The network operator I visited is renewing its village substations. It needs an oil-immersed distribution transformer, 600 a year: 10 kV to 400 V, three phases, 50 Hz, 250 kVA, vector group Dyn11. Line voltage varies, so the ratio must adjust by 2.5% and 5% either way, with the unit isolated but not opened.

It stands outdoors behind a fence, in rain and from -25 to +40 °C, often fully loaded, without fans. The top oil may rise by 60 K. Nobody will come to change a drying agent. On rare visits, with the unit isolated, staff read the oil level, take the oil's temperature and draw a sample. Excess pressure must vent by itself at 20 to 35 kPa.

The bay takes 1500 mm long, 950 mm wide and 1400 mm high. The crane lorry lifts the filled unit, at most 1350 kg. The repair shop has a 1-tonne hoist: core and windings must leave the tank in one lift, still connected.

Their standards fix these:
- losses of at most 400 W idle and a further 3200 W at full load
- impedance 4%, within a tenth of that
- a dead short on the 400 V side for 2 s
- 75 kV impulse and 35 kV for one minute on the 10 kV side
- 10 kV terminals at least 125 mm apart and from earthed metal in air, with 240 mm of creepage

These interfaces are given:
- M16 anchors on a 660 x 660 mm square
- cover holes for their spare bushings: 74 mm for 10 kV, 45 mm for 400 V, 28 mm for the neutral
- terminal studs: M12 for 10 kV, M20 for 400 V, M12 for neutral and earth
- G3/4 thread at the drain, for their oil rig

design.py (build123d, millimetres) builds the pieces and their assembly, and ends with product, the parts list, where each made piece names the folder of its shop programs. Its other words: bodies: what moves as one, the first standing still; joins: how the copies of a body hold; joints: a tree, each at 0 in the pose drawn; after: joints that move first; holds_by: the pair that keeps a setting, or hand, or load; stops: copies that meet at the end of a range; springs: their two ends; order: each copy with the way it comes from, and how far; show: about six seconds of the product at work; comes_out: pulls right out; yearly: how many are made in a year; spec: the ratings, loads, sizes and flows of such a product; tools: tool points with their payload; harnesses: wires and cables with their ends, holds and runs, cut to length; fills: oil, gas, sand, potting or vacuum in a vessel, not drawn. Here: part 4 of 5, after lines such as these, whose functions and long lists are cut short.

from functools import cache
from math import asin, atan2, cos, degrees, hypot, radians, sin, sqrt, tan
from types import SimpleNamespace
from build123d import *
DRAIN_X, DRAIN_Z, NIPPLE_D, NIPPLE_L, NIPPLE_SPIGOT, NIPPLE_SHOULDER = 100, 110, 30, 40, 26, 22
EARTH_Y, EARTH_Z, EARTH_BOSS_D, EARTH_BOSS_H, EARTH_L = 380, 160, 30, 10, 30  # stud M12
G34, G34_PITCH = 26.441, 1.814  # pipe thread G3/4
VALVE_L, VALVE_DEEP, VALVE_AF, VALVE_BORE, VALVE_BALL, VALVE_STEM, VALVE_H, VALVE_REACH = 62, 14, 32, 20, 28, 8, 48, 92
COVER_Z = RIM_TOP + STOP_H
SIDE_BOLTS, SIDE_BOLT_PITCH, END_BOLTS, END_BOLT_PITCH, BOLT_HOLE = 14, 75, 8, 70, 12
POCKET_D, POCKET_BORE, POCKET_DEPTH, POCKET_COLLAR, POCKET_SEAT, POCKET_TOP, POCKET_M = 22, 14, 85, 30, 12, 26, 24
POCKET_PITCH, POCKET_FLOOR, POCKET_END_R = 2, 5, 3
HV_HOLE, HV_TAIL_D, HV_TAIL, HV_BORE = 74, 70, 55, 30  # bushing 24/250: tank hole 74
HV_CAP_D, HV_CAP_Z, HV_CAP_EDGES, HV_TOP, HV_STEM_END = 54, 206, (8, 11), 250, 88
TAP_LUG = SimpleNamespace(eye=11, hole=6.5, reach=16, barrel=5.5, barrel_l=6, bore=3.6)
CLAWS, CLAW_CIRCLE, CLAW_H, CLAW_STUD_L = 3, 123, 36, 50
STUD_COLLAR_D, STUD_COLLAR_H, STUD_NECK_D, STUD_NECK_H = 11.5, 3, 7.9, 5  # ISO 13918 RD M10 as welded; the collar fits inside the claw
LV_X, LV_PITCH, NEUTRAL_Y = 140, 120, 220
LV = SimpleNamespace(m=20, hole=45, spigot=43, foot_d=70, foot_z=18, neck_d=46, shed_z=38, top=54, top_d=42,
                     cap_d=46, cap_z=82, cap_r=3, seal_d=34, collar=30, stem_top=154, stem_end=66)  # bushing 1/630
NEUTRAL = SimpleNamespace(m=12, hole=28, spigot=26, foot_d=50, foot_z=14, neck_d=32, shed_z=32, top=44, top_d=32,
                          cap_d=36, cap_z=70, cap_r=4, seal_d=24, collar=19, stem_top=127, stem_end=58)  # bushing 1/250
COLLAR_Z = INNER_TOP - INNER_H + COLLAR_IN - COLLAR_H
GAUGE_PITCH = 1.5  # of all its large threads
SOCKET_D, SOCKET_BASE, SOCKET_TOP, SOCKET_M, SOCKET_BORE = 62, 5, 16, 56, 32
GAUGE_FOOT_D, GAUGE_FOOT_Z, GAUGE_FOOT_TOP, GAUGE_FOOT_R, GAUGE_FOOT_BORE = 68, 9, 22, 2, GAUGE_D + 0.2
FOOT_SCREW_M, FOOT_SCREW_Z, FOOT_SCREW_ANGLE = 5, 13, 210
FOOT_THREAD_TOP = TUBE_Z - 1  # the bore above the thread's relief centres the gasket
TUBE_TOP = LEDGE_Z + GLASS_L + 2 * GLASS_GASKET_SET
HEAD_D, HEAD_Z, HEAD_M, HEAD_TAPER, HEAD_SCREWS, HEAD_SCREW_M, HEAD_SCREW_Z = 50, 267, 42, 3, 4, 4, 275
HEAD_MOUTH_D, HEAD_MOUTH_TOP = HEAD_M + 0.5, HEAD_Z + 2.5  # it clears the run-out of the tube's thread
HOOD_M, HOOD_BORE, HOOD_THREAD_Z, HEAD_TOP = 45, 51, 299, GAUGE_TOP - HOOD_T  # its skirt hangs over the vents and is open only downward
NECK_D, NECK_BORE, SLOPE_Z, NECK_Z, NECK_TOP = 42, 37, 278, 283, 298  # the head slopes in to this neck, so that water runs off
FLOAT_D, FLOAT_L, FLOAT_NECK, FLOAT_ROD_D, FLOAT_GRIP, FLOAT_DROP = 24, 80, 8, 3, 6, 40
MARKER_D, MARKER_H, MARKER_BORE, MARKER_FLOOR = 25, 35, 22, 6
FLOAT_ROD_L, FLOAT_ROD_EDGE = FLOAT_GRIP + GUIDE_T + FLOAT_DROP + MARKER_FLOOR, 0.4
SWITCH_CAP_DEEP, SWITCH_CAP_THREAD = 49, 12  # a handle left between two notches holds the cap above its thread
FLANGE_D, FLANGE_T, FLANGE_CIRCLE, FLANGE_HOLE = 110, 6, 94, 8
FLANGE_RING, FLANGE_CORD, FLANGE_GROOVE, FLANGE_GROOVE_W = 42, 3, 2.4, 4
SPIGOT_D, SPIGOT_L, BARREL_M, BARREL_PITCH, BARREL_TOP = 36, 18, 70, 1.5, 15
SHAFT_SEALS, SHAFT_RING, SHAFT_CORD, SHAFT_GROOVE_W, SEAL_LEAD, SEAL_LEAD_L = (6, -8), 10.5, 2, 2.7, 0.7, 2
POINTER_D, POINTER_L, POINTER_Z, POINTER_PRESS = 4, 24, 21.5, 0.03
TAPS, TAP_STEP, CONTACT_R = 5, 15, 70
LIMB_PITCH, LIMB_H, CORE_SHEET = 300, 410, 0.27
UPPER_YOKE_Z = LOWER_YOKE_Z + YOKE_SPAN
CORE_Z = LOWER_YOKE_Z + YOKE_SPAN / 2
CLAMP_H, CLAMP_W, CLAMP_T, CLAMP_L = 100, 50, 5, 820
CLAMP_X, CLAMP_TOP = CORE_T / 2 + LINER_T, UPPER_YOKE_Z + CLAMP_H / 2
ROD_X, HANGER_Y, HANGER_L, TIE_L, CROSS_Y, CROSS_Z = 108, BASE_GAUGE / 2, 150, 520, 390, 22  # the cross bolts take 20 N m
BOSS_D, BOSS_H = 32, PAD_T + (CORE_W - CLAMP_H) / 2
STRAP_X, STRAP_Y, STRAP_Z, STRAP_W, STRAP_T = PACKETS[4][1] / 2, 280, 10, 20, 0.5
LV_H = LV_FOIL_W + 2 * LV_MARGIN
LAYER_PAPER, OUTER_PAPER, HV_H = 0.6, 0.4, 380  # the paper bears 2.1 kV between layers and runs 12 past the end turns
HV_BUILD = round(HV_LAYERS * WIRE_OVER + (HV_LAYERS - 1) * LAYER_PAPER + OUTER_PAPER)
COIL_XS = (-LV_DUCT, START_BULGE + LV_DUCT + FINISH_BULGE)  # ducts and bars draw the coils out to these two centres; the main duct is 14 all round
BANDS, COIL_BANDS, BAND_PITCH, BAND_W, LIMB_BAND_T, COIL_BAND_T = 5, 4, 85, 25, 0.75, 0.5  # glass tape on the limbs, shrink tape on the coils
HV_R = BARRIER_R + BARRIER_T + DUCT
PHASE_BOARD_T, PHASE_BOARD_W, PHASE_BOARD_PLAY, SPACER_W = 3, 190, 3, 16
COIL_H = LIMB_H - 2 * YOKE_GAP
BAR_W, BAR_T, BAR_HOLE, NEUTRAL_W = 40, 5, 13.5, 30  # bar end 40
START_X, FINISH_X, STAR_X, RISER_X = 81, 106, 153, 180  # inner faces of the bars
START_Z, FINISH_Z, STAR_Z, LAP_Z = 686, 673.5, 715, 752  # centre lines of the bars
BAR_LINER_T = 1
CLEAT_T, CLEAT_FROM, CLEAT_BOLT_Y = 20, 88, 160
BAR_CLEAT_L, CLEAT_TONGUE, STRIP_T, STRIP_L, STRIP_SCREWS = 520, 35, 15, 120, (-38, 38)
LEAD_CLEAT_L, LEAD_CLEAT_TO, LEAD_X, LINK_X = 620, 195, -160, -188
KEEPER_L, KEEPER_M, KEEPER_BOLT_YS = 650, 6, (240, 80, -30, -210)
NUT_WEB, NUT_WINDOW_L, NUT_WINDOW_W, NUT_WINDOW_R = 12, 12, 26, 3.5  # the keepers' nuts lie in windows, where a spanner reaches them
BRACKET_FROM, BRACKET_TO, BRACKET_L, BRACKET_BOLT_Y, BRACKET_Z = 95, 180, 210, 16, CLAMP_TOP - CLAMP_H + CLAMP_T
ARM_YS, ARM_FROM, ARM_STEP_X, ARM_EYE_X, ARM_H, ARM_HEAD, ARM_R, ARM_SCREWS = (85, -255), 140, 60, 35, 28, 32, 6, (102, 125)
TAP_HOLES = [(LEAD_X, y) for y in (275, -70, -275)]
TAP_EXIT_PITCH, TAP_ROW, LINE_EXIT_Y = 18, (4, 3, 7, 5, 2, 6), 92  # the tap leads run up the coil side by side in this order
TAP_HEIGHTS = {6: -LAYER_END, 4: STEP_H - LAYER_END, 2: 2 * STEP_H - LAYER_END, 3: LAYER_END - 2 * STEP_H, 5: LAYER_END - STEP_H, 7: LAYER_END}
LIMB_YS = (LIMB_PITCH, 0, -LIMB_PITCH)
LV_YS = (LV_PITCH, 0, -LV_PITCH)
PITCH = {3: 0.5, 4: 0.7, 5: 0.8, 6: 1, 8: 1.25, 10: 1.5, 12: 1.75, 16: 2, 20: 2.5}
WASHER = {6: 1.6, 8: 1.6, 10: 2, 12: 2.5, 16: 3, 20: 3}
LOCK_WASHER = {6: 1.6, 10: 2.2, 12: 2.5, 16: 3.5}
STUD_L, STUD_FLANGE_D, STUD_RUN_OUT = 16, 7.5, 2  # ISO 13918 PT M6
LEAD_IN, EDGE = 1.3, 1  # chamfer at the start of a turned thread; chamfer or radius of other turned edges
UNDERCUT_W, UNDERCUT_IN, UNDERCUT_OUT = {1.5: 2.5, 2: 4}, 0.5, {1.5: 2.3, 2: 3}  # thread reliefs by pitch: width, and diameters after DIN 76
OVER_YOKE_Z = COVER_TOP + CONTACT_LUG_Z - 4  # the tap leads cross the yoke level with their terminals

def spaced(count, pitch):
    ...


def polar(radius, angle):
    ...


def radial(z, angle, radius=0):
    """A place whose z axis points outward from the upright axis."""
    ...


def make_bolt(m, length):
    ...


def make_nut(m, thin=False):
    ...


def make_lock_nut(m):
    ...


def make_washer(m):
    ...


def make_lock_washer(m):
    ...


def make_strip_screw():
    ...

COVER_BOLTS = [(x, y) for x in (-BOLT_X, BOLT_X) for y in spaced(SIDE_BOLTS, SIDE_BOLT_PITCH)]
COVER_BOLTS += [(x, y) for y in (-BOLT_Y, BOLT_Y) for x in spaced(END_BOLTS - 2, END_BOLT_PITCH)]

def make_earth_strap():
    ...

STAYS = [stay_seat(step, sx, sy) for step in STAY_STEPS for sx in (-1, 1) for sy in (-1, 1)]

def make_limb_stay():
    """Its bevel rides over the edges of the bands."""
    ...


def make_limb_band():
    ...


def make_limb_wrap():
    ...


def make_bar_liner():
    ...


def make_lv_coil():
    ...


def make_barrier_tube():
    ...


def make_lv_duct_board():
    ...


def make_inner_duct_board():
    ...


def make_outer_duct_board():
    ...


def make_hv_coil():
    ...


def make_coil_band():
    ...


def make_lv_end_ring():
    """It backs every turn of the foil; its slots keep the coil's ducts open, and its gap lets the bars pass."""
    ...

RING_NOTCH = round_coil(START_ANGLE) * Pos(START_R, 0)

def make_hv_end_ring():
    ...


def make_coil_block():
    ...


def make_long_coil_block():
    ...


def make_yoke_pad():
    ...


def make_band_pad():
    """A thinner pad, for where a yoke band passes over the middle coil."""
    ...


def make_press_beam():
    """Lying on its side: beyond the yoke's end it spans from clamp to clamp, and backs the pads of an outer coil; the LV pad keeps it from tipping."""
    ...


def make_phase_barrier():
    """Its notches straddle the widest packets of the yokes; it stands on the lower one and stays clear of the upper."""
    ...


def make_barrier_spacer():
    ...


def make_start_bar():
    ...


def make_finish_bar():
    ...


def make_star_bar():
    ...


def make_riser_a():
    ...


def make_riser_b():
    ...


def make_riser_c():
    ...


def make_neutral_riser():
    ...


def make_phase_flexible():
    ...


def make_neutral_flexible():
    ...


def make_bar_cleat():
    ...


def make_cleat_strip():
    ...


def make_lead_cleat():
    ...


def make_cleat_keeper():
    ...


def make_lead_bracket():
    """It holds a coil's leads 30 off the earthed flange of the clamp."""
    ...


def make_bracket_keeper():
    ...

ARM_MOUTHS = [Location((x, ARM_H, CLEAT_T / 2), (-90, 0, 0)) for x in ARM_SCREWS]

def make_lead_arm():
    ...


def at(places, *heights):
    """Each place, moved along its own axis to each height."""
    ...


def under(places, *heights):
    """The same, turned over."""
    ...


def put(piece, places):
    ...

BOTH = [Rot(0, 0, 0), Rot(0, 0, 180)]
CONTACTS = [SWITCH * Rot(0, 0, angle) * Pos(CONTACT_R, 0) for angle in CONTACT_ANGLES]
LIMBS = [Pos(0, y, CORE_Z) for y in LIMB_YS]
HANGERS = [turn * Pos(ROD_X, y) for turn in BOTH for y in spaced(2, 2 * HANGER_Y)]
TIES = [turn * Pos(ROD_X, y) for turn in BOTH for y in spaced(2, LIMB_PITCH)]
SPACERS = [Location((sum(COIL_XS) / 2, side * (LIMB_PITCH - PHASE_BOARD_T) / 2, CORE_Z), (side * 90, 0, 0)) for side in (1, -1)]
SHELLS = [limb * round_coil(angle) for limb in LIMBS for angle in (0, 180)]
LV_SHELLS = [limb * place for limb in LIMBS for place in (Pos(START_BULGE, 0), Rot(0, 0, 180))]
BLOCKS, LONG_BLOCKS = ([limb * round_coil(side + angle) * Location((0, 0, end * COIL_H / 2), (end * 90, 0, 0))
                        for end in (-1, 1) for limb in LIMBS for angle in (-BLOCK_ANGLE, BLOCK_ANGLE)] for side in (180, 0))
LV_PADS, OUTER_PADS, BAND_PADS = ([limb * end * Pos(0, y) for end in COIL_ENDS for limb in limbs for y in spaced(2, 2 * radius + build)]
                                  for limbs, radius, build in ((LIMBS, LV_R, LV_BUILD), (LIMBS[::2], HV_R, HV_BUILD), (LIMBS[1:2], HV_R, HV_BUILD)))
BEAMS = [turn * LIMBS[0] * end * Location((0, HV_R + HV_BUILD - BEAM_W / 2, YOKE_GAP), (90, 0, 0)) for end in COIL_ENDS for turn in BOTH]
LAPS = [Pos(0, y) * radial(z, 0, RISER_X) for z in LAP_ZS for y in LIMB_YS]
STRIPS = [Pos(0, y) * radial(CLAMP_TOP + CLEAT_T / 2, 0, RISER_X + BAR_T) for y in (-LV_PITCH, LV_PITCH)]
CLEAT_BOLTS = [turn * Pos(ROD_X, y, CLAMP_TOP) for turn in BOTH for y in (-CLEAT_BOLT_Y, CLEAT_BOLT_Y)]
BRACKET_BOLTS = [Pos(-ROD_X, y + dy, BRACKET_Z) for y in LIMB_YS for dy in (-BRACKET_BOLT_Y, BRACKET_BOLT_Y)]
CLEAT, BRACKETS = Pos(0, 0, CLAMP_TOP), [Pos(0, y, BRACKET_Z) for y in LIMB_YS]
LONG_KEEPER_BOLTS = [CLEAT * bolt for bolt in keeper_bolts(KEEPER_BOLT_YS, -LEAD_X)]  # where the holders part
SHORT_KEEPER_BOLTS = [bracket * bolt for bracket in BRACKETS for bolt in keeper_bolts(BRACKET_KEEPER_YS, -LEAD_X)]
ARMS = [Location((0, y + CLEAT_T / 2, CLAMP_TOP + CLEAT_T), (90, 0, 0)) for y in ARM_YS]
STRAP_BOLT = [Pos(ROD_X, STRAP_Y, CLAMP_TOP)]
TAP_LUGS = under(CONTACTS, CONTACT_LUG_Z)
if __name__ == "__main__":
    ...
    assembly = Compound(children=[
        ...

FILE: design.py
        *put(make_nut(16, thin=True), under(HANGERS, COVER_Z - BOSS_H)),  # Hanger jam nut
        *put(make_nut(16), at(HANGERS, CLAMP_TOP + WASHER[16])),  # Hanger nut
        *put(make_lock_nut(16), under(HANGERS, CLAMP_TOP - CLAMP_T - WASHER[16])),  # Hanger lock nut
        Pos(0, STRAP_Y, UPPER_YOKE_Z) * make_earth_strap(),  # Core earth strap-1
        *put(make_bolt(8, 20), at(STRAP_BOLT, STRAP_T + WASHER[8])),  # Strap bolt

        *put(make_limb_stay(), [limb * stay for limb in LIMBS for stay in STAYS]),  # Limb stay
        *put(make_limb_band(), [limb * Pos(0, 0, z) for limb in LIMBS for z in spaced(BANDS, BAND_PITCH)]),  # Limb band
        *put(make_limb_wrap(), LIMBS),  # Limb wrap
        *put(make_bar_liner(), [limb * Pos(START_X - BAR_LINER_T / 2, 0, -COIL_H / 2) for limb in LIMBS]),  # Bar liner
        *put(make_lv_coil(), LIMBS),  # LV coil
        *put(make_lv_duct_board(), LV_SHELLS),  # LV duct board
        *put(make_inner_duct_board(), SHELLS),  # Inner duct board
        *put(make_barrier_tube(), LIMBS),  # Barrier tube
        *put(make_outer_duct_board(), SHELLS),  # Outer duct board
        *put(make_hv_coil(), LIMBS),  # HV coil
        *put(make_coil_band(), [limb * Pos(0, 0, z) for limb in LIMBS for z in spaced(COIL_BANDS, BAND_PITCH)]),  # Coil band
        *put(make_lv_end_ring(), at(LIMBS, *spaced(2, (COIL_H + LV_H) / 2))),  # LV end ring
        *put(make_hv_end_ring(), at(LIMBS, *spaced(2, (COIL_H + HV_H) / 2))),  # HV end ring
        *put(make_coil_block(), BLOCKS),  # Coil block
        *put(make_long_coil_block(), LONG_BLOCKS),  # Long coil block
        *put(make_yoke_pad(), LV_PADS + OUTER_PADS),  # Yoke pad
        *put(make_band_pad(), BAND_PADS),  # Band pad
        *put(make_press_beam(), BEAMS),  # Press beam
        *put(make_phase_barrier(), [turn * Pos(0, LIMB_PITCH / 2, CORE_Z - PHASE_BOARD_PLAY / 2) for turn in BOTH]),  # Phase barrier
        *put(make_barrier_spacer(), SPACERS),  # Barrier spacer

        *put(make_start_bar(), [Pos(0, y) for y in LIMB_YS]),  # Start bar
        *put(make_finish_bar(), [Pos(0, y) for y in LIMB_YS]),  # Finish bar
        Pos(STAR_X + BAR_T / 2, 0, STAR_Z - BAR_W / 2) * make_star_bar(),  # Star bar-1
        Pos(STAR_X + 1.5 * BAR_T, NEUTRAL_Y, STAR_Z - BAR_W / 2) * make_neutral_riser(),  # Neutral riser-1
        Pos(0, NEUTRAL_Y) * make_neutral_flexible(),  # Neutral flexible-1
        Pos(0, LV_YS[0]) * make_riser_a(),  # Riser a-1
        Pos(0, LV_YS[1]) * make_riser_b(),  # Riser b-1
        Pos(0, LV_YS[2]) * make_riser_c(),  # Riser c-1
        *put(make_phase_flexible(), [Pos(0, y) for y in LV_YS]),  # Phase flexible
        *put(make_bolt(12, 30), under(LAPS, -BAR_T - WASHER[12])),  # Lap bolt
        *put(make_washer(12), under(LAPS, -BAR_T) + at(LAPS, BAR_T)),  # Lap washer
        *put(make_lock_washer(12), at(LAPS, BAR_T + WASHER[12])),  # Lap lock washer
        *put(make_nut(12), at(LAPS, BAR_T + WASHER[12] + LOCK_WASHER[12])),  # Lap nut
        CLEAT * make_bar_cleat(),  # Bar cleat-1
        *put(make_cleat_strip(), STRIPS),  # Cleat strip

        *put(make_strip_screw(), [strip * Pos(0, y, STRIP_T) for strip in STRIPS for y in STRIP_SCREWS]),  # Strip screw
        CLEAT * make_lead_cleat(),  # Lead cleat-1
        *put(make_lead_arm(), ARMS),  # Lead arm
        *put(make_strip_screw(), [arm * mouth for arm in ARMS for mouth in ARM_MOUTHS]),  # Strip screw
        *put(make_bolt(8, 40), at(CLEAT_BOLTS, CLEAT_T + WASHER[8])),  # Cleat bolt
        *put(make_washer(8), at(CLEAT_BOLTS, CLEAT_T) + at(STRAP_BOLT, STRAP_T)),  # Cleat washer
        *put(make_lock_nut(8), under(CLEAT_BOLTS + STRAP_BOLT, -CLAMP_T)),  # Cleat nut
        *put(make_lead_bracket(), BRACKETS),  # Lead bracket
        *put(make_bolt(8, 40), at(BRACKET_BOLTS, CLEAT_T + WASHER[8])),  # Cleat bolt
        *put(make_washer(8), at(BRACKET_BOLTS, CLEAT_T)),  # Cleat washer
        *put(make_lock_nut(8), under(BRACKET_BOLTS, -CLAMP_T)),  # Cleat nut
        CLEAT * make_cleat_keeper(),  # Cleat keeper-1
        *put(make_bracket_keeper(), BRACKETS),  # Bracket keeper
        *put(make_bolt(KEEPER_M, 55), at(LONG_KEEPER_BOLTS, LEAD_CLEAT_TO + LEAD_X)),  # Long keeper bolt
        *put(make_bolt(KEEPER_M, 40), at(SHORT_KEEPER_BOLTS, BRACKET_TO + LEAD_X)),  # Short keeper bolt
        *put(make_nut(KEEPER_M), under(LONG_KEEPER_BOLTS + SHORT_KEEPER_BOLTS, -NUT_WEB)),  # Keeper nut
    ])


# ---- Product
def of(name, *numbers):
    return [f"{name}-{n}" for n in numbers]


def run(name, first, last):
    return of(name, *range(first, last + 1))


def share(name, count, n):
    """The n-th set of so many copies."""
    return run(name, count * (n - 1) + 1, count * n)


def joined(kind, one, others):
    return [[one, other, kind] for other in others]


def step(copies, way, travel):
    return {"put": [copies] if isinstance(copies, str) else copies, "from": way, "travel": travel}


def thread(male, d, pitch, z0, z1):
    return {"male": male, "d": d, "pitch": pitch, "from": [0, 0, z0], "to": [0, 0, z1]}


def made(material, finish, *names):
    return {name: {"folder": name.lower().replace(" ", "_"), "material": material, "finish": finish} for name in names}


def bought(standard, *names, **more):
    return {name: {"bought": standard, **more} for name in names}


GREY, BROWN, BOARD = "#c6d0d0 paint", "#3a1719 glaze", "#b98d55 card"
TINNED = {"material": "brass", "finish": "tin"}
STAINLESS = {"material": "stainless steel 304", "finish": "stainless steel"}
INSULATING = {"material": "G10 laminate", "finish": "#c9d39a plastic"}
OILED = {"material": "spring steel", "finish": "oiled spring steel"}
pieces = {
    **made("mild steel S235", GREY, "Base channel", "Pan", "Pan end", "Drain end", "Corner post", "Side fin wall", "End fin wall", "Side fin rod", "End fin rod",
           "Side rib", "End rib", "Rib gusset", "Rim band", "Side rim", "End rim", "Side stop", "End stop", "Lifting hook", "Floor pin", "Drain nipple", "Plate holder",
           "Cover", "Cover lug", "Boss", "Thermometer pocket", "Gauge socket", "Core foot", "Lower clamp", "Upper clamp", "Clamp rib", "Clamp lug"),
    **made("stainless steel 304", GREY, "Phase slit strip", "Neutral slit strip"),
    **made("stainless steel 304", "stainless steel", "Earth stud", "Bond pad", "Rating plate", "Float guide", "Switch shaft", "Handle spring", "Relief spring"),
    **made("spring steel", "steel", "Contact spring"),
    **made("rubber NBR", "black rubber", "Cover gasket", "Plug gasket", "HV gasket", "LV gasket", "Neutral gasket", "Small stem seal", "Large stem seal",
           "Gauge gasket", "Relief facing", "Foot cushion"),
    **made("rubber NBR", "light grey rubber", "Glass gasket"),
    **made("porcelain", BROWN, "HV insulator", "HV cap", "LV insulator", "LV inner insulator", "LV cap", "Neutral insulator", "Neutral inner insulator", "Neutral cap"),
    **made("aluminium A380", "aluminium", "Claw"),
    **made("aluminium 6061-T6", "#c9cdc8 paint", "Gauge foot", "Gauge tube", "Gauge head"),
    **made("aluminium 6061-T6", "white paint", "Relief hood"),
    **made("aluminium 6061-T6", "aluminium", "Pocket cap", "Float rod", "Relief disc", "Switch body", "Tap handle", "Switch cap"),
    **made("brass C360", "tin", "HV stem"),
    **made("copper ETP", "tin", "LV stem", "Neutral stem", "Riser a", "Riser b", "Riser c", "Core earth strap", "Bond strap"),
    **made("laminated busbar copper", "copper", "Phase flexible", "Neutral flexible"),
    **made("copper ETP", "silver", "Fixed contact", "Contact bridge"),
    **made("copper ETP", "copper", "Start bar", "Finish bar", "Star bar", "Neutral riser"),  # bare under the oil
    **made("copper winding", "copper", "LV coil", "HV coil"),
    **made("grain-oriented electrical steel", "dark grey steel", "Bottom yoke", "Top yoke", "Outer limb", "Centre limb"),
    **made("pressboard", BOARD, "Clamp liner", "Foot pad", "Limb wrap", "Bar liner", "Phase barrier", "LV cushion", "Neutral cushion",
           "LV duct board", "Inner duct board", "Outer duct board", "Barrier spacer", "Yoke pad", "Band pad"),
    **made("laminated pressboard", BOARD, "LV end ring", "HV end ring"),
    **made("insulation winding", BOARD, "Barrier tube", "Tie sleeve"),
    **made("insulation winding", "#5fae86 plastic", "Limb band", "Yoke band"),
    **made("insulation winding", "white plastic", "Coil band"),
    **made("densified wood", "beech", "Step block", "End packing", "Coil block", "Long coil block", "Press beam", "Bar cleat", "Cleat strip",
           "Lead cleat", "Cleat keeper", "Lead arm", "Lead bracket", "Bracket keeper"),
    **made("beech", "beech", "Limb stay"),
    **made("phenolic laminate", "#7a4a26 plastic", "Tail disc", "Contact disc", "Switch rotor", "Pillar"),
    **made("acetal (POM)", "#2f3a8f plastic", "Marker"),
    **made("borosilicate glass 3.3", "clear", "Gauge glass"),
    **bought("ISO4017 M6x25", "Pillar screw"),
    **bought("ISO4017 M6x40", "Short keeper bolt", **INSULATING),
    **bought("ISO4017 M6x55", "Long keeper bolt", **INSULATING),
    **bought("ISO4017 M8x20", "Strap bolt"),
    **bought("ISO4017 M8x40", "Cleat bolt"),
    **bought("ISO4017 M10x40", "Cover bolt", finish="zinc steel"),
    **bought("ISO4017 M10x60", "Bond bolt", finish="zinc steel"),
    **bought("ISO4017 M12x30", "Lap bolt"),
    **bought("ISO4017 M12x190", "Cross bolt"),
    **bought("ISO4017 M16x35", "Foot bolt"),
    **bought(f"ROD M12x{TIE_L}", "Tie rod"),
    **bought(f"ROD M16x{HANGER_L}", "Hanger"),
    **bought("ISO7045 M4x6", "Plate screw", **STAINLESS),
    **bought("ISO4026 M4x4", "Head set screw", **STAINLESS),
    **bought("ISO4026 M5x6", "Foot set screw", **STAINLESS),
    **bought("WOOD 5x45", "Strip screw"),
    **bought("ISO4032 M6", "Flange nut", **STAINLESS),
    **bought("ISO4032 M6", "Keeper nut", **INSULATING),
    **bought("ISO7040 M8", "Cleat nut"),
    **bought("ISO4032 M10", "Cover nut", "Claw nut", finish="zinc steel"),
    **bought("ISO4032 M12", "Lap nut"),
    **bought("ISO7040 M12", "Clamp nut"),
    **bought("ISO4032 M12", "Earth nut", **STAINLESS),
    **bought("ISO4032 M12", "HV nut", **TINNED),
    **bought("ISO7040 M12", "Tail lock nut", **TINNED),
    **bought("ISO4032 M16", "Hanger nut"),
    **bought("ISO7040 M16", "Hanger lock nut"),
    **bought("ISO4035 M16", "Hanger jam nut"),
    **bought("ISO4035 M6", "Contact nut", **TINNED),
    **bought("ISO4035 M12", "Tail nut", "HV seal nut", "Neutral nut", **TINNED),
    **bought("ISO4035 M20", "LV nut", **TINNED),
    **bought("ISO7089 M6", "Flange washer", "Pillar washer", **STAINLESS),
    **bought("ISO7089 M6", "Contact washer", **TINNED),
    **bought("ISO7089 M8", "Cleat washer"),
    **bought("ISO7089 M10", "Cover washer", "Claw washer", finish="zinc steel"),
    **bought("ISO7089 M12", "Lap washer", "Clamp washer"),
    **bought("ISO7089 M12", "Earth washer", **STAINLESS),
    **bought("ISO7089 M12", "HV washer", "Tail washer", "Neutral washer", **TINNED),
    **bought("ISO7089 M16", "Hanger washer"),
    **bought("ISO7089 M20", "LV washer", **TINNED),
    **bought("spring lock washer M6, DIN 127 B, stainless, 6.1 x 11.8 x 1.6", "Flange lock washer", "Pillar lock washer", "Contact lock washer",
             **STAINLESS, grams=0.8),
    **bought("spring lock washer M12, DIN 127 B, stainless, 12.2 x 21.1 x 2.5", "Earth lock washer", **STAINLESS, grams=4),
    **bought("spring lock washer M10, DIN 127 B, 10.2 x 18.1 x 2.2", "Cover lock washer", "Claw lock washer", material="zinc steel", finish="zinc steel", grams=2.6),
    **bought("spring lock washer M12, DIN 127 B, 12.2 x 21.1 x 2.5", "Lap lock washer", material="zinc steel", finish="zinc steel", grams=4),
    **bought("spring lock washer M16, DIN 127 B, 16.2 x 27.4 x 3.5", "Foot lock washer", material="zinc steel", finish="zinc steel", grams=9),
    **bought(f"hardened dowel pin {POINTER_D} m6 x {POINTER_L}, steel, ISO 8734", "Pointer pin", material="hardened steel, 60 HRC", finish="ground steel", grams=2.37),
    **bought("bore circlip DIN 472 32 x 1.2, groove 33.7 x 1.3", "Guide circlip", material="spring steel", finish="blackened spring steel", grams=2.3, flexible=True),
    **bought("shim ring 14 x 20 x 1, stainless, DIN 988", "Spring shim", **STAINLESS, grams=1.3),
    **bought("slotted spring pin ISO 8752 4 x 26, heavy duty, 11.24 kN", "Handle pin", **OILED, grams=1.53),
    **bought("slotted spring pin ISO 8752 4 x 30, heavy duty, 11.24 kN", "Rotor pin", **OILED, grams=1.77),
    **bought(f"ORING {SHAFT_RING}x{SHAFT_CORD}", "Shaft O-ring", material="rubber NBR"),
    **bought(f"ORING {FLANGE_RING}x{FLANGE_CORD}", "Flange O-ring", material="rubber NBR"),
    **bought("weld stud M6 x 16, ISO 13918 PT, stainless A2", "Switch stud", **STAINLESS, grams=3, threads=[thread(True, 6, PITCH[6], STUD_RUN_OUT, STUD_L)]),
    **bought("drawn-arc weld stud M10 x 50, ISO 13918 RD, steel 4.8", "Claw stud", material="mild steel S235", finish="zinc steel", grams=27,
             threads=[thread(True, 10, PITCH[10], STUD_NECK_H + EDGE, CLAW_STUD_L)]),
    **bought("screw plug DIN908 G3/4, steel, hexagon socket 12", "Screw plug", material="mild steel S235", finish="zinc steel", grams=80,
             threads=[thread(True, G34, G34_PITCH, -2.7, -16)]),
    **bought("ball valve G3/4, female, lever, DN 20, 30 bar", "Drain valve", material="brass", finish="nickel", grams=260,
             threads=[{"male": False, "d": G34, "pitch": G34_PITCH, "from": [s * VALVE_L / 2, 0, 0], "to": [s * (VALVE_L / 2 - VALVE_DEEP), 0, 0]} for s in (-1, 1)]),
    **bought("ball valve G3/4, female, lever, DN 20, 30 bar", "Drain lever", material="steel", finish="red", grams=70),
    **bought("bare ring terminal 6 mm2, M12, DIN 46234", "Lead lug", material="copper, tinned", finish="tin", grams=2.2),
    **bought("bare ring terminal 6 mm2, M6, DIN 46234", "Tap lug", material="copper, tinned", finish="tin", grams=1.6),
    **bought("level float 24 x 88, hard closed-cell nitrile, M3 insert", "Float", material="ebonite", finish="black plastic", grams=11,
             threads=[thread(False, 3, PITCH[3], 0, -FLOAT_GRIP - 2)]),
}
THREADS = {
    "Drain nipple": [thread(True, G34, G34_PITCH, NIPPLE_L, NIPPLE_L - VALVE_DEEP)],  # anaerobic sealant seals and locks the valve on it
    "Earth stud": [thread(True, 12, PITCH[12], EARTH_BOSS_H + EARTH_L, EARTH_BOSS_H + WASHER[12])],
    "Thermometer pocket": [thread(True, POCKET_M, POCKET_PITCH, POCKET_TOP, POCKET_SEAT + UNDERCUT_W[POCKET_PITCH])],
    "Pocket cap": [thread(False, POCKET_M, POCKET_PITCH, 0, POCKET_TOP - POCKET_SEAT)],
    "HV stem": [thread(True, 12, PITCH[12], 0, HV_STEM_END - HV_TAIL), thread(True, 12, PITCH[12], HV_STEM_END + HV_TOP, HV_STEM_END + HV_CAP_Z - 6)],
    **{name: [thread(True, size.m, PITCH[size.m], size.stem_top, size.cap_z - 6), thread(True, size.m, PITCH[size.m], -size.stem_end, COLLAR_Z - BAR_T)]
       for name, size in (("LV stem", LV), ("Neutral stem", NEUTRAL))},
    "Gauge socket": [thread(True, SOCKET_M, GAUGE_PITCH, SOCKET_TOP, SOCKET_BASE + UNDERCUT_W[GAUGE_PITCH])],
    "Gauge foot": [thread(False, SOCKET_M, GAUGE_PITCH, GAUGE_FOOT_Z, FOOT_THREAD_TOP - UNDERCUT_W[GAUGE_PITCH])],
    "Gauge tube": [thread(True, HEAD_M, GAUGE_PITCH, TUBE_TOP, HEAD_Z)],
    "Gauge head": [thread(False, HEAD_M, GAUGE_PITCH, HEAD_MOUTH_TOP, TUBE_TOP - UNDERCUT_W[GAUGE_PITCH]), thread(True, HOOD_M, GAUGE_PITCH, HEAD_TOP, NECK_TOP)],
    "Relief hood": [thread(False, HOOD_M, GAUGE_PITCH, HOOD_THREAD_Z, HEAD_TOP - UNDERCUT_W[GAUGE_PITCH])],
    "Float rod": [thread(True, 3, PITCH[3], 0, FLOAT_GRIP), thread(True, 3, PITCH[3], FLOAT_ROD_L, FLOAT_ROD_L - MARKER_FLOOR)],
    "Marker": [thread(False, 3, PITCH[3], 0, MARKER_FLOOR)],
    "Switch body": [thread(True, BARREL_M, BARREL_PITCH, BARREL_TOP, FLANGE_T + UNDERCUT_W[BARREL_PITCH])],
    "Switch cap": [thread(False, BARREL_M, BARREL_PITCH, 0, SWITCH_CAP_THREAD - UNDERCUT_W[BARREL_PITCH])],
}
for name, threads in THREADS.items():
    pieces[name]["threads"] = threads

LIMB_COPIES = ["Outer limb-1", "Centre limb-1", "Outer limb-2"]
END_BLOCKS = [share("Coil block", 2, n) + share("Long coil block", 2, n) for n in range(1, 7)]  # for each end of a coil, the three lower ones first
HV_PADS = [share(name, 2, n) for name, n in (("Yoke pad", 7), ("Band pad", 1), ("Yoke pad", 8), ("Yoke pad", 9), ("Band pad", 2), ("Yoke pad", 10))]
BEAM_PADS = [(2, 14), (5, 15), (8, 18), (11, 19)]
SLIT_STRIPS = [*run("Phase slit strip", 1, 2), "Neutral slit strip-1"]

# Steel seams are MAG-welded, the studs are stud-welded, the gauge's foot and the foil's bars are TIG-welded. Seams under gaskets are
# ground flush, and no bead is drawn
joins = [
    *joined("weld", "Pan-1", [*run("Base channel", 1, 2), "Pan end-1", "Drain end-1", *run("Corner post", 1, 4), *run("Side fin wall", 1, 2),
                              *run("Side rib", 1, 2), *run("Floor pin", 1, 4), "Earth stud-1"]),
    *joined("weld", "Drain end-1", ["End fin wall-1", "End rib-1", "Drain nipple-1", *of("Corner post", 1, 2)]),
    *joined("weld", "Pan end-1", ["End fin wall-2", "End rib-2", *of("Corner post", 3, 4)]),
    ["Side fin wall-1", "Plate holder-1", "weld"],
    *joined("weld", "Rim band-1", ["Rim band-2", *run("Side rim", 1, 2), "End rim-2", *run("Side fin wall", 1, 2), "End fin wall-2",
                                   *of("Corner post", 3, 4), *of("Lifting hook", 1, 4)]),
    *joined("weld", "Rim band-2", [*run("Side rim", 1, 2), "End rim-1", *run("Side fin wall", 1, 2), "End fin wall-1",
                                   *of("Corner post", 1, 2), *of("Lifting hook", 2, 3)]),
    *joined("weld", "Cover-1", [*run("Cover lug", 1, 4), *run("Boss", 1, 4), "Thermometer pocket-1", "Gauge socket-1",
                                *run("Claw stud", 1, 9), *run("Switch stud", 1, 6), "Bond pad-2", *SLIT_STRIPS]),
    ["End rim-1", "Bond pad-1", "weld"],
    *joined("glue", "Cover gasket-1", [*run("Side rim", 1, 2), *run("End rim", 1, 2)]),  # contact cement keeps it in place until the cover squeezes it
    *joined("weld", "Core foot-1", of("Boss", 5, 8)),
    *joined("weld", "Core foot-2", of("Boss", 6, 7)),
    *joined("glue", "Foot pad-1", of("Step block", 1, 4)),
    *joined("glue", "Foot pad-2", of("Step block", 2, 3)),
    *[[f"Tie rod-{n}", f"Tie sleeve-{n}", "glue"] for n in range(1, len(TIES) + 1)],
    ["Gauge foot-1", "Gauge tube-1", "weld"],
    *joined("press", "Switch shaft-1", ["Handle pin-1", "Rotor pin-1"]),
    ["Tap handle-1", "Pointer pin-1", "press"],
    *joined("press", "Contact disc-1", run("Fixed contact", 1, len(CONTACTS))),
    *[[f"HV stem-{n}", f"Tail nut-{n}", "solder"] for n in (1, 2, 3)],
    ["Relief disc-1", "Relief facing-1", "glue"],
    *joined("solder", "Star bar-1", [*run("Start bar", 1, 3), "Neutral riser-1"]),  # these and the flexibles are brazed by torch
    *[[f"Riser {phase}-1", f"Phase flexible-{n}", "solder"] for n, phase in enumerate("abc", 1)],
    ["Neutral riser-1", "Neutral flexible-1", "solder"],
]
for kind, n, posts in (("Side", 1, (1, 4)), ("Side", 2, (2, 3)), ("End", 1, (1, 2)), ("End", 2, (3, 4))):
    joins += joined("weld", f"{kind} fin wall-{n}", [*of("Corner post", *posts), *share(f"{kind} fin rod", 2, n)])
    joins += joined("weld", f"{kind} rim-{n}", [f"{kind} stop-{n}"])
    joins += joined("weld", f"{kind} rib-{n}", of("Rib gusset", *posts))
for n in (1, 2):
    joins += joined("weld", f"Side rib-{n}", run("End rib", 1, 2))
    joins += joined("weld", f"Side rim-{n}", [*run("End rim", 1, 2), *share("Lifting hook", 2, n)])
    joins += joined("weld", f"Lower clamp-{n}", share("Clamp rib", 4, n))
    joins += joined("weld", f"Upper clamp-{n}", [*share("Clamp rib", 4, n + 2), *share("Clamp lug", 2, n)])
    joins += [[f"Core foot-{n}", f"Foot pad-{n}", "glue"], [f"Lower clamp-{n}", f"Clamp liner-{n}", "glue"], [f"Upper clamp-{n}", f"Clamp liner-{n + 2}", "glue"]]
    joins += joined("glue", f"Core foot-{n}", share("Foot cushion", 2, n))
    joins += joined("glue", f"Lower clamp-{n}", run("Yoke band", 1, 2)) + joined("glue", f"Upper clamp-{n}", run("Yoke band", 3, 4))
    joins += joined("glue", f"Barrier spacer-{n}", [f"Phase barrier-{n}", *share("Coil band", COIL_BANDS, 2)])
for n in range(1, 5):
    joins += joined("glue", f"Clamp liner-{n}", share("End packing", 4, n))
for yoke in ("Bottom yoke-1", "Top yoke-1"):  # the strips interleave in lacquered step laps that the clamps squeeze; drawn as plain mitres
    joins += joined("glue", yoke, LIMB_COPIES)
for n, limb in enumerate(LIMB_COPIES, 1):  # the resin of the layer paper and of the tapes makes each limb and each coil one block
    inner, outer = share("Inner duct board", 2, n), share("Outer duct board", 2, n)
    joins += joined("glue", limb, share("Limb band", BANDS, n))
    for seat in (f"Limb band-{BANDS * n}", f"Limb wrap-{n}"):
        joins += joined("glue", seat, share("Limb stay", len(STAYS), n))
    joins += joined("weld", f"LV coil-{n}", [f"Start bar-{n}", f"Finish bar-{n}"])
    joins += joined("glue", f"LV coil-{n}", [f"Limb wrap-{n}", *of("LV end ring", n, n + 3), *share("LV duct board", 2, n), *inner])
    joins += joined("glue", f"Barrier tube-{n}", inner + outer)
    joins += joined("glue", f"HV coil-{n}", [*of("HV end ring", n, n + 3), *outer, *share("Coil band", COIL_BANDS, n)])
    joins += joined("glue", f"Start bar-{n}", [f"Bar liner-{n}"])
for n, (blocks, pads) in enumerate(zip(END_BLOCKS, HV_PADS), 1):
    joins += joined("glue", f"LV end ring-{n}", blocks + share("Yoke pad", 2, n)) + joined("glue", f"HV end ring-{n}", blocks + pads)
for n, pads in enumerate(BEAM_PADS, 1):
    joins += joined("glue", f"Press beam-{n}", of("Yoke pad", *pads))

TOP, BELOW, LV_SIDE, HV_SIDE, FAR, NEAR = [0, 0, 1], [0, 0, -1], [1, 0, 0], [-1, 0, 0], [0, 1, 0], [0, -1, 0]


def into_clamps(name, first, rise):
    """Four fasteners that enter the open sides of two clamps and then go along their axes."""
    return [{"put": run(name, n, n + 1), "path": [[0, 0, rise], [side * 45, 0, 0]]} for n, side in ((first, 1), (first + 2, -1))]


def under_rim(name):
    """Fasteners that come in over the fins, side by side, and then rise onto the cover's bolts."""
    steps, first = [], 1
    for count, way in ((SIDE_BOLTS, HV_SIDE), (SIDE_BOLTS, LV_SIDE), (END_BOLTS - 2, NEAR), (END_BOLTS - 2, FAR)):
        steps.append({"put": run(name, first, first + count - 1), "path": [[0, 0, -27], [200 * w for w in way]]})
        first += count
    return steps


def limb_steps(n, travel):
    return paired(LIMB_COPIES[n - 1], {"put": share("Limb band", BANDS, n), "in_place": "wound"}, TOP, travel)


def clamp_steps(level, n, way, travel):
    """A yoke clamp is welded and lined on the bench."""
    upper, side, other = level == "Upper", *((LV_SIDE, HV_SIDE) if n == 1 else (HV_SIDE, LV_SIDE))
    lugs = [step(share("Clamp lug", 2, n), TOP, 30)] if upper else []
    return [
        {"group": f"{level} clamp {n}", "steps": [
            {"put": [f"{level} clamp-{n}"]}, step(share("Clamp rib", 4, n + 2 * upper), side, 60), *lugs,
            step(f"Clamp liner-{n + 2 * upper}", other, 30), step(share("End packing", 4, n + 2 * upper), other, 30)]},
        step(f"@{level} clamp {n}", way, travel)]


def coil_steps(n):
    """The bars are welded to the foil, and all is wound layer over layer on one mandrel; here the layers are pushed together"""
    outer = [] if n == 2 else [step(HV_PADS[n + 2], TOP, 30), step(f"Press beam-{n // 2 + 1}", BELOW, 30), step(f"Press beam-{n // 2 + 3}", TOP, 30)]
    return [
        {"group": f"coil {n}", "steps": [
            {"put": [f"LV coil-{n}"]},
            step(f"Finish bar-{n}", TOP, 450), step(f"Start bar-{n}", TOP, 550),
            step(f"Limb wrap-{n}", BELOW, 420), step(f"Bar liner-{n}", BELOW, 420), step(share("LV duct board", 2, n), BELOW, 420),
            step(f"LV end ring-{n}", BELOW, 30), step(f"LV end ring-{n + 3}", TOP, 160),
            step(share("Inner duct board", 2, n), BELOW, 420), step(f"Barrier tube-{n}", BELOW, 420), step(share("Outer duct board", 2, n), BELOW, 420),
            step(f"HV end ring-{n + 3}", BELOW, 420), step(f"HV coil-{n}", BELOW, 420), step(f"HV end ring-{n}", BELOW, 40),
            {"put": share("Coil band", COIL_BANDS, n), "in_place": "wound"},
            step(END_BLOCKS[n - 1] + share("Yoke pad", 2, n) + HV_PADS[n - 1], BELOW, 30), step(END_BLOCKS[n + 2] + share("Yoke pad", 2, n + 3), TOP, 30), *outer]},
        step(f"@coil {n}", TOP, 600), step(share("Limb stay", len(STAYS), n), TOP, 560)]


def paired(first, second, way, travel):
    """A piece that gets one more step on the bench before it goes in."""
    name = first.lower().replace("-", " ")
    return [{"group": name, "steps": [{"put": [first]}, second]}, step(f"@{name}", way, travel)]


tank_steps = [
    {"put": ["Pan-1"]},
    step(run("Base channel", 1, 2), BELOW, 50), step(run("Floor pin", 1, 4), TOP, 200),
    step("Pan end-1", NEAR, 30), step("Drain end-1", FAR, 30), step("Drain nipple-1", FAR, 30), step("Earth stud-1", LV_SIDE, 30),
    step(run("Side rib", 1, 2), TOP, 40), step(run("End rib", 1, 2), TOP, 40), step(run("Rib gusset", 1, 4), TOP, 40), step(run("Corner post", 1, 4), TOP, 30),
    {"group": "rim", "steps": [
        {"put": ["Rim band-1"]}, step("Rim band-2", FAR, 60), step(run("Side rim", 1, 2), TOP, 30), step(run("End rim", 1, 2), TOP, 30),
        step(run("Lifting hook", 1, 2), LV_SIDE, 60), step(run("Lifting hook", 3, 4), HV_SIDE, 60),
        step(run("Side stop", 1, 2), TOP, 30), step(run("End stop", 1, 2), TOP, 30), step("Bond pad-1", BELOW, 30)]},
    step("@rim", TOP, 30),
    step("Side fin wall-1", LV_SIDE, 200), step("Side fin wall-2", HV_SIDE, 200), step("End fin wall-1", FAR, 100), step("End fin wall-2", NEAR, 100),
    step(run("Side fin rod", 1, 2), LV_SIDE, 30), step(run("Side fin rod", 3, 4), HV_SIDE, 30),
    step(run("End fin rod", 1, 2), FAR, 30), step(run("End fin rod", 3, 4), NEAR, 30),
    step("Plate holder-1", LV_SIDE, 30), step("Rating plate-1", LV_SIDE, 30), step(run("Plate screw", 1, 4), LV_SIDE, 30),
    step("Earth washer-1", LV_SIDE, 50), step("Earth lock washer-1", LV_SIDE, 50), step("Earth nut-1", LV_SIDE, 50),
    step(["Drain valve-1", "Drain lever-1"], FAR, 200),
    {"group": "plug", "steps": [{"put": ["Screw plug-1"]}, step("Plug gasket-1", NEAR, 30)]}, step("@plug", FAR, 30),  # the gasket is stretched over the thread
    step("Cover gasket-1", TOP, 30),
]
core_steps = [  # limbs and yokes are laid up strip by strip; here each goes in as a block
    {"put": ["Bottom yoke-1"]},
    *limb_steps(2, 120), *limb_steps(1, 750), *limb_steps(3, 750),
    *clamp_steps("Lower", 1, LV_SIDE, 30), *clamp_steps("Lower", 2, HV_SIDE, 30),
    step(run("Cross bolt", 1, 4), HV_SIDE, 250), step(run("Clamp washer", 1, 4), LV_SIDE, 60), step(run("Clamp nut", 1, 4), LV_SIDE, 60),
    {"group": "near foot", "steps": [{"put": ["Core foot-1"]}, step(of("Boss", 5, 8), TOP, 30), step("Foot pad-1", TOP, 50), step(of("Step block", 1, 4), TOP, 50),
                                     step(run("Foot cushion", 1, 2), BELOW, 30)]},
    step("@near foot", BELOW, 60),
    {"group": "far foot", "steps": [{"put": ["Core foot-2"]}, step(of("Boss", 6, 7), TOP, 30), step("Foot pad-2", TOP, 50), step(of("Step block", 2, 3), TOP, 50),
                                    step(run("Foot cushion", 3, 4), BELOW, 30)]},
    step("@far foot", BELOW, 60),
    *into_clamps("Foot lock washer", 1, 5), *into_clamps("Foot bolt", 1, 40),
    {"put": run("Yoke band", 1, 2), "in_place": "wound"},
    *coil_steps(1), *coil_steps(2), *coil_steps(3),
    *paired("Phase barrier-1", step("Barrier spacer-1", NEAR, 30), TOP, 600), *paired("Phase barrier-2", step("Barrier spacer-2", FAR, 30), TOP, 600),
    step("Top yoke-1", TOP, 200), *[move for n in range(1, len(TIES) + 1) for move in paired(f"Tie rod-{n}", step(f"Tie sleeve-{n}", TOP, TIE_L), TOP, 700)],
    *clamp_steps("Upper", 1, TOP, 150), *clamp_steps("Upper", 2, TOP, 200), step("Core earth strap-1", TOP, 100),
    step(run("Cross bolt", 5, 8), HV_SIDE, 250), step(run("Clamp washer", 5, 8), LV_SIDE, 110), step(run("Clamp nut", 5, 8), LV_SIDE, 110),
    *into_clamps("Clamp washer", 9, -25), *into_clamps("Clamp nut", 9, -25), *into_clamps("Clamp washer", 13, 25), *into_clamps("Clamp nut", 13, 25),
    {"put": run("Yoke band", 3, 4), "in_place": "wound"}, step(run("Band pad", 3, 4), LV_SIDE, 180), step("Star bar-1", TOP, 150),
    step(run("Lap washer", 1, 3), TOP, 120), {"put": run("Lap bolt", 1, 3), "path": [[-32, 0, 0], [0, 0, 120]]},
    step(run("Lap washer", 4, 6), TOP, 120), {"put": run("Lap bolt", 4, 6), "path": [[-32, 0, 0], [0, 0, 120]]},
    step(run("Lead bracket", 1, 3), HV_SIDE, 80),
    *[{"put": copies, "path": [[0, 0, rise], [-100, 0, 0]]} for copies, rise in ((run("Cleat washer", 6, 11), 5), (run("Cleat bolt", 5, 10), 42), (run("Cleat nut", 6, 11), -15))],
    step("Bar cleat-1", TOP, 50), step("Lead cleat-1", TOP, 50), *paired("Neutral riser-1", step("Neutral flexible-1", LV_SIDE, 60), TOP, 150),
    step(run("Cleat washer", 1, 5), TOP, 50), step([*run("Cleat bolt", 1, 4), "Strap bolt-1"], TOP, 60),
    *into_clamps("Cleat nut", 1, -20), {"put": ["Cleat nut-5"], "path": [[0, 0, -20], [45, 0, 0], [0, 0, 150]]},
    *[move for n, phase in enumerate("abc", 1) for move in paired(f"Riser {phase}-1", step(f"Phase flexible-{n}", HV_SIDE, 30), LV_SIDE, 80)],
    step(run("Lap washer", 7, 12), LV_SIDE, 40), step(run("Lap lock washer", 1, 6), LV_SIDE, 40), step(run("Lap nut", 1, 6), LV_SIDE, 40),
    step(run("Cleat strip", 1, 2), LV_SIDE, 40), step(run("Strip screw", 1, 4), LV_SIDE, 60),
    step(run("Lead arm", 1, 2), TOP, 40), step(run("Strip screw", 5, 8), TOP, 60),
]
cover_steps = [
    {"put": ["Cover-1"]}, step(SLIT_STRIPS, TOP, 30),
    step([*run("Claw stud", 1, 9), *run("Switch stud", 1, 3)], TOP, 30), step(run("Switch stud", 4, 6), BELOW, 40), step(run("Boss", 1, 4), BELOW, 40),
    step([*run("Cover lug", 1, 4), "Bond pad-2", "Gauge socket-1", "Thermometer pocket-1"], TOP, 160),
    step([*run("HV gasket", 1, 3), *run("LV gasket", 1, 3), "Neutral gasket-1", "Flange O-ring-1"], TOP, 90),
    step("Switch body-1", TOP, 100), step(run("Flange washer", 1, 3), TOP, 80), step(run("Flange lock washer", 1, 3), TOP, 80), step(run("Flange nut", 1, 3), TOP, 80),
    {"group": "shaft", "steps": [
        {"put": ["Switch shaft-1"]}, step(run("Shaft O-ring", 1, 2), BELOW, 70),
        step("Tap handle-1", TOP, 40), step("Pointer pin-1", LV_SIDE, 30), step("Handle spring-1", TOP, 40), step("Spring shim-1", TOP, 30), step("Handle pin-1", FAR, 40)]},
    step("@shaft", TOP, 130), step("Switch rotor-1", BELOW, 90), step("Rotor pin-1", FAR, 40),
    step(run("Contact spring", 1, 3), BELOW, 80), step(run("Contact bridge", 1, 3), BELOW, 70), step(run("Pillar", 1, 3), BELOW, 100),
    {"group": "contacts", "steps": [  # all its nuts are tightened on the bench
        {"put": ["Contact disc-1"]}, step(run("Fixed contact", 1, 18), TOP, 40),
        *[step(run(name, 1, 18), BELOW, 30) for name in ("Contact nut", "Tap lug", "Contact washer", "Contact lock washer")], step(run("Contact nut", 19, 36), BELOW, 30)]},
    step("@contacts", BELOW, 60), *[step(run(name, 1, 3), BELOW, 70) for name in ("Pillar washer", "Pillar lock washer", "Pillar screw")],
    step(run("HV insulator", 1, 3), TOP, 140),
    *[{"put": of("Claw", i + 1, i + 4, i + 7), "path": [[0, 0, 27], [*polar(40, i * 360 / CLAWS), 0]]} for i in range(CLAWS)],
    *[{"put": of(name, i + 1, i + 4, i + 7), "path": [[0, 0, 15], [*polar(30, i * 360 / CLAWS), 0]]} for name in ("Claw washer", "Claw lock washer", "Claw nut") for i in range(CLAWS)],
    step(run("Tail disc", 1, 3), BELOW, 60), *[move for n in (1, 2, 3) for move in paired(f"HV stem-{n}", step(f"Tail nut-{n}", BELOW, 50), BELOW, 360)],
    step([*run("LV insulator", 1, 3), "Neutral insulator-1"], TOP, 100), step([*run("LV cushion", 1, 3), "Neutral cushion-1"], BELOW, 100),
    step([*run("LV inner insulator", 1, 3), "Neutral inner insulator-1"], BELOW, 100), step([*run("LV stem", 1, 3), "Neutral stem-1"], BELOW, 260),
    step([*run("Small stem seal", 1, 4), *run("Large stem seal", 1, 3)], TOP, 120), step([*run("HV cap", 1, 3), *run("LV cap", 1, 3), "Neutral cap-1"], TOP, 120),
    step([*run("HV washer", 1, 3), *run("LV washer", 1, 3), "Neutral washer-1"], TOP, 90), step([*run("HV seal nut", 1, 3), *run("LV nut", 1, 3), "Neutral nut-1"], TOP, 90),
    step([*run("HV seal nut", 4, 6), *run("LV nut", 4, 6), "Neutral nut-2"], TOP, 90),
    step([*run("HV washer", 4, 6), *run("LV washer", 4, 6), "Neutral washer-2"], TOP, 90), step([*run("HV washer", 7, 9), *run("LV washer", 7, 9), "Neutral washer-3"], TOP, 90),
    step([*run("HV nut", 1, 3), *run("LV nut", 7, 9), "Neutral nut-3"], TOP, 90),
    step(run("Hanger", 1, 4), BELOW, 100), step(run("Hanger jam nut", 1, 4), BELOW, 140), step(run("Hanger nut", 1, 4), BELOW, 65), step(run("Hanger washer", 1, 4), BELOW, 50),
]
hanging_steps = [
    *[{"put": [f"{name}-{first + i}"], "path": [[0, 0, -drop], [sx * 42, 0, 0], [0, sy * 220, 0]]}
      for name, first, drop in (("Hanger washer", 5, 33), ("Hanger lock nut", 1, 30)) for i, (sx, sy) in enumerate(((1, -1), (1, 1), (-1, 1), (-1, -1)))],
    *[{"put": copies, "path": [[0, 0, -drop], [0, 50, 0], [160, 0, 0]]}  # in between the flexibles
      for copies, drop in (([*run("LV washer", 10, 12), "Neutral washer-4"], 35), ([*run("LV nut", 10, 12), "Neutral nut-4"], 30), ([*run("LV nut", 13, 15), "Neutral nut-5"], 20))],
    step(run("Lead lug", 1, 3), BELOW, 26), step(run("Lead lug", 4, 6), BELOW, 25), step(run("Tail washer", 1, 3), BELOW, 24), step(run("Tail lock nut", 1, 3), BELOW, 19),
    step(["Cleat keeper-1", *run("Bracket keeper", 1, 3)], HV_SIDE, 40), step(run("Keeper nut", 1, 10), TOP, 20),  # they close over the leads
    step([*run("Long keeper bolt", 1, 4), *run("Short keeper bolt", 1, 6)], HV_SIDE, 70),
]
gauge_steps = [
    {"put": ["Gauge foot-1"]}, step("Gauge tube-1", TOP, 30), step("Float guide-1", BELOW, 140), step("Guide circlip-1", BELOW, 140),
    *paired("Float-1", step("Float rod-1", TOP, 30), BELOW, 190), step("Marker-1", TOP, 120),
    step("Glass gasket-1", TOP, 120), step("Gauge glass-1", TOP, 120), step("Glass gasket-2", TOP, 30), step("Gauge head-1", TOP, 30),
    *[step(f"Head set screw-{i + 1}", way, 20) for i, way in enumerate((LV_SIDE, FAR, HV_SIDE, NEAR))],
    *paired("Relief disc-1", step("Relief facing-1", BELOW, 20), TOP, 30), step("Relief spring-1", TOP, 30), step("Relief hood-1", TOP, 50),
]
order = [  # weldments are painted before their fittings go on; the active part is dried and retightened before it is tanked
    *tank_steps,
    {"group": "active part", "steps": [*core_steps, {"group": "cover", "steps": cover_steps}, step("@cover", TOP, 150), *hanging_steps]},
    step("@active part", TOP, 860),
    step("Bond strap-1", FAR, 70), step(run("Cover washer", 1, len(COVER_BOLTS)), TOP, 30), step([*run("Cover bolt", 1, len(COVER_BOLTS) - 1), "Bond bolt-1"], TOP, 60),
    *under_rim("Cover lock washer"), *under_rim("Cover nut"),
    step("Gauge gasket-1", TOP, 30), {"group": "gauge", "steps": gauge_steps}, step("@gauge", TOP, 260), step("Foot set screw-1", [*polar(1, FOOT_SCREW_ANGLE), 0], 20),
    step("Pocket cap-1", TOP, 30), step("Switch cap-1", TOP, 60),
]


# Supply: 10 kV, 14.4 A from the network at the three HV stems. Each coil carries 8.3 A from its own stem, through a bridge of the
# tap switch, to the next stem (A to B, B to C, C to A). Output: 400 V, 361 A through bars. Nothing else draws current.
# Fuses, arresters and the fence round the bare terminals belong to the station, whose earth comes to the M12 stud on the pan.
PHASES, LEAD, LEAD_D, LEAD_AMPS = "ABC", "4 mm2 brown", 4.2, 8.3  # copper covered and taped with paper, not plastic
CLEAT_Z = CLAMP_TOP + CLEAT_T / 2


def on_coil(phase, y, z, off=0):
    """A place on the HV side of a coil, that far off its face; y and z count from the coil's middle."""
    return [COIL_XS[0] - sqrt((HV_R + HV_BUILD + off) ** 2 - y ** 2), LIMB_YS[phase] + y, CORE_Z + z]


def coil_end(phase, y, z):
    """A lead is brazed to the turn of the outermost layer that lies at that height."""
    radius = HV_R + HV_BUILD
    return {"on": f"HV coil-{phase + 1}", "by": "weld", "at": on_coil(phase, y, z), "out": [-sqrt(1 - (y / radius) ** 2), y / radius, 1.5]}


def coil_start(phase):
    """The first turn of the innermost layer comes up through the notch in the end ring."""
    return {"on": f"HV coil-{phase + 1}", "by": "weld", "at": list((LIMBS[phase] * RING_NOTCH * Pos(0, 0, HV_H / 2)).position), "out": TOP, "after": f"HV coil-{phase + 1}"}


def lug_end(name, places, index, size):
    """A lead is sweated into the barrel of its ring terminal."""
    mouth = Plane(places[index] * radial(size.barrel / 2, 0, size.reach))
    return {"on": f"{name}-{index + 1}", "by": "solder", "at": list(mouth.origin), "out": list(mouth.z_dir)}


def through_cleat(hole):
    return {"by": "Lead cleat-1", "at": [*hole, CLEAT_Z], "along": TOP, "after": "Cleat keeper-1"}


def through_bracket(phase, y):
    return {"by": f"Lead bracket-{phase + 1}", "at": [LEAD_X, LIMB_YS[phase] + y, BRACKET_Z + CLEAT_T / 2], "along": TOP, "after": f"Bracket keeper-{phase + 1}"}

def tap_harness(phase):
    """Six leads, taped into one bundle, hang from a row of the switch. Once the cover is on, they are laid in the open holders and brazed on the coil's open side."""
    taps, name = range(2, TAPS + 3), PHASES[phase]
    fan, along, way, arm = TAP_WAYS[phase]
    to_cleat, onward, to_stud = TAP_LENGTHS[phase]
    ends = {f"stud{n}": lug_end("Tap lug", TAP_LUGS, phase * len(taps) + i, TAP_LUG) | {"after": "Contact nut-36"} for i, n in enumerate(taps)}
    holds = {"gather": {"at": [LEAD_X, LIMB_YS[phase], BRACKET_Z - 25], "along": TOP}, "bracket": through_bracket(phase, 0),
             "cleat": through_cleat(TAP_HOLES[phase]), "fan": {"at": fan, "along": along}}
    if arm:
        holds["arm"] = {"by": "tape", "on": f"Lead arm-{arm}", "at": [ARM_EYE_X, ARM_YS[arm - 1], OVER_YOKE_Z], "along": along}
        way = [*way, "arm", ARM_NECK]
    runs = []
    for n, y in zip(TAP_ROW, spaced(len(taps), TAP_EXIT_PITCH)):
        ends[f"coil{n}"] = coil_end(phase, y, TAP_HEIGHTS[n])
        tail, z = [f"coil{n}"], TAP_HEIGHTS[n] - TAP_SLACK
        for i, (band_z, coil_band) in enumerate(zip(spaced(COIL_BANDS, BAND_PITCH), share("Coil band", COIL_BANDS, phase + 1))):
            if band_z - z > BAND_PITCH / 2:
                holds[f"tape{n}{i}"] = {"by": "tape", "on": coil_band, "at": on_coil(phase, y, band_z, COIL_BAND_T + LEAD_D / 2), "along": TOP}
                tail += [round(band_z - z) + 1, f"tape{n}{i}"]
                z = band_z
        runs.append([*tail, TAP_TAILS[n], "gather"])
    runs += [{"via": ["gather", TAP_NECK, "bracket", to_cleat, "cleat", onward, *way, "fan"], "cover": "brown tape", "dressed": True}]
    runs += [["fan", length, f"stud{n}"] for n, length in zip(taps, to_stud)]
    return {"name": f"Taps {name}", "after": "Hanger lock nut-4", "ends": ends, "holds": holds, "runs": runs,
            "wires": [[f"{name}{n}", f"coil{n}.1", f"stud{n}.1", LEAD, LEAD_AMPS] for n in taps]}
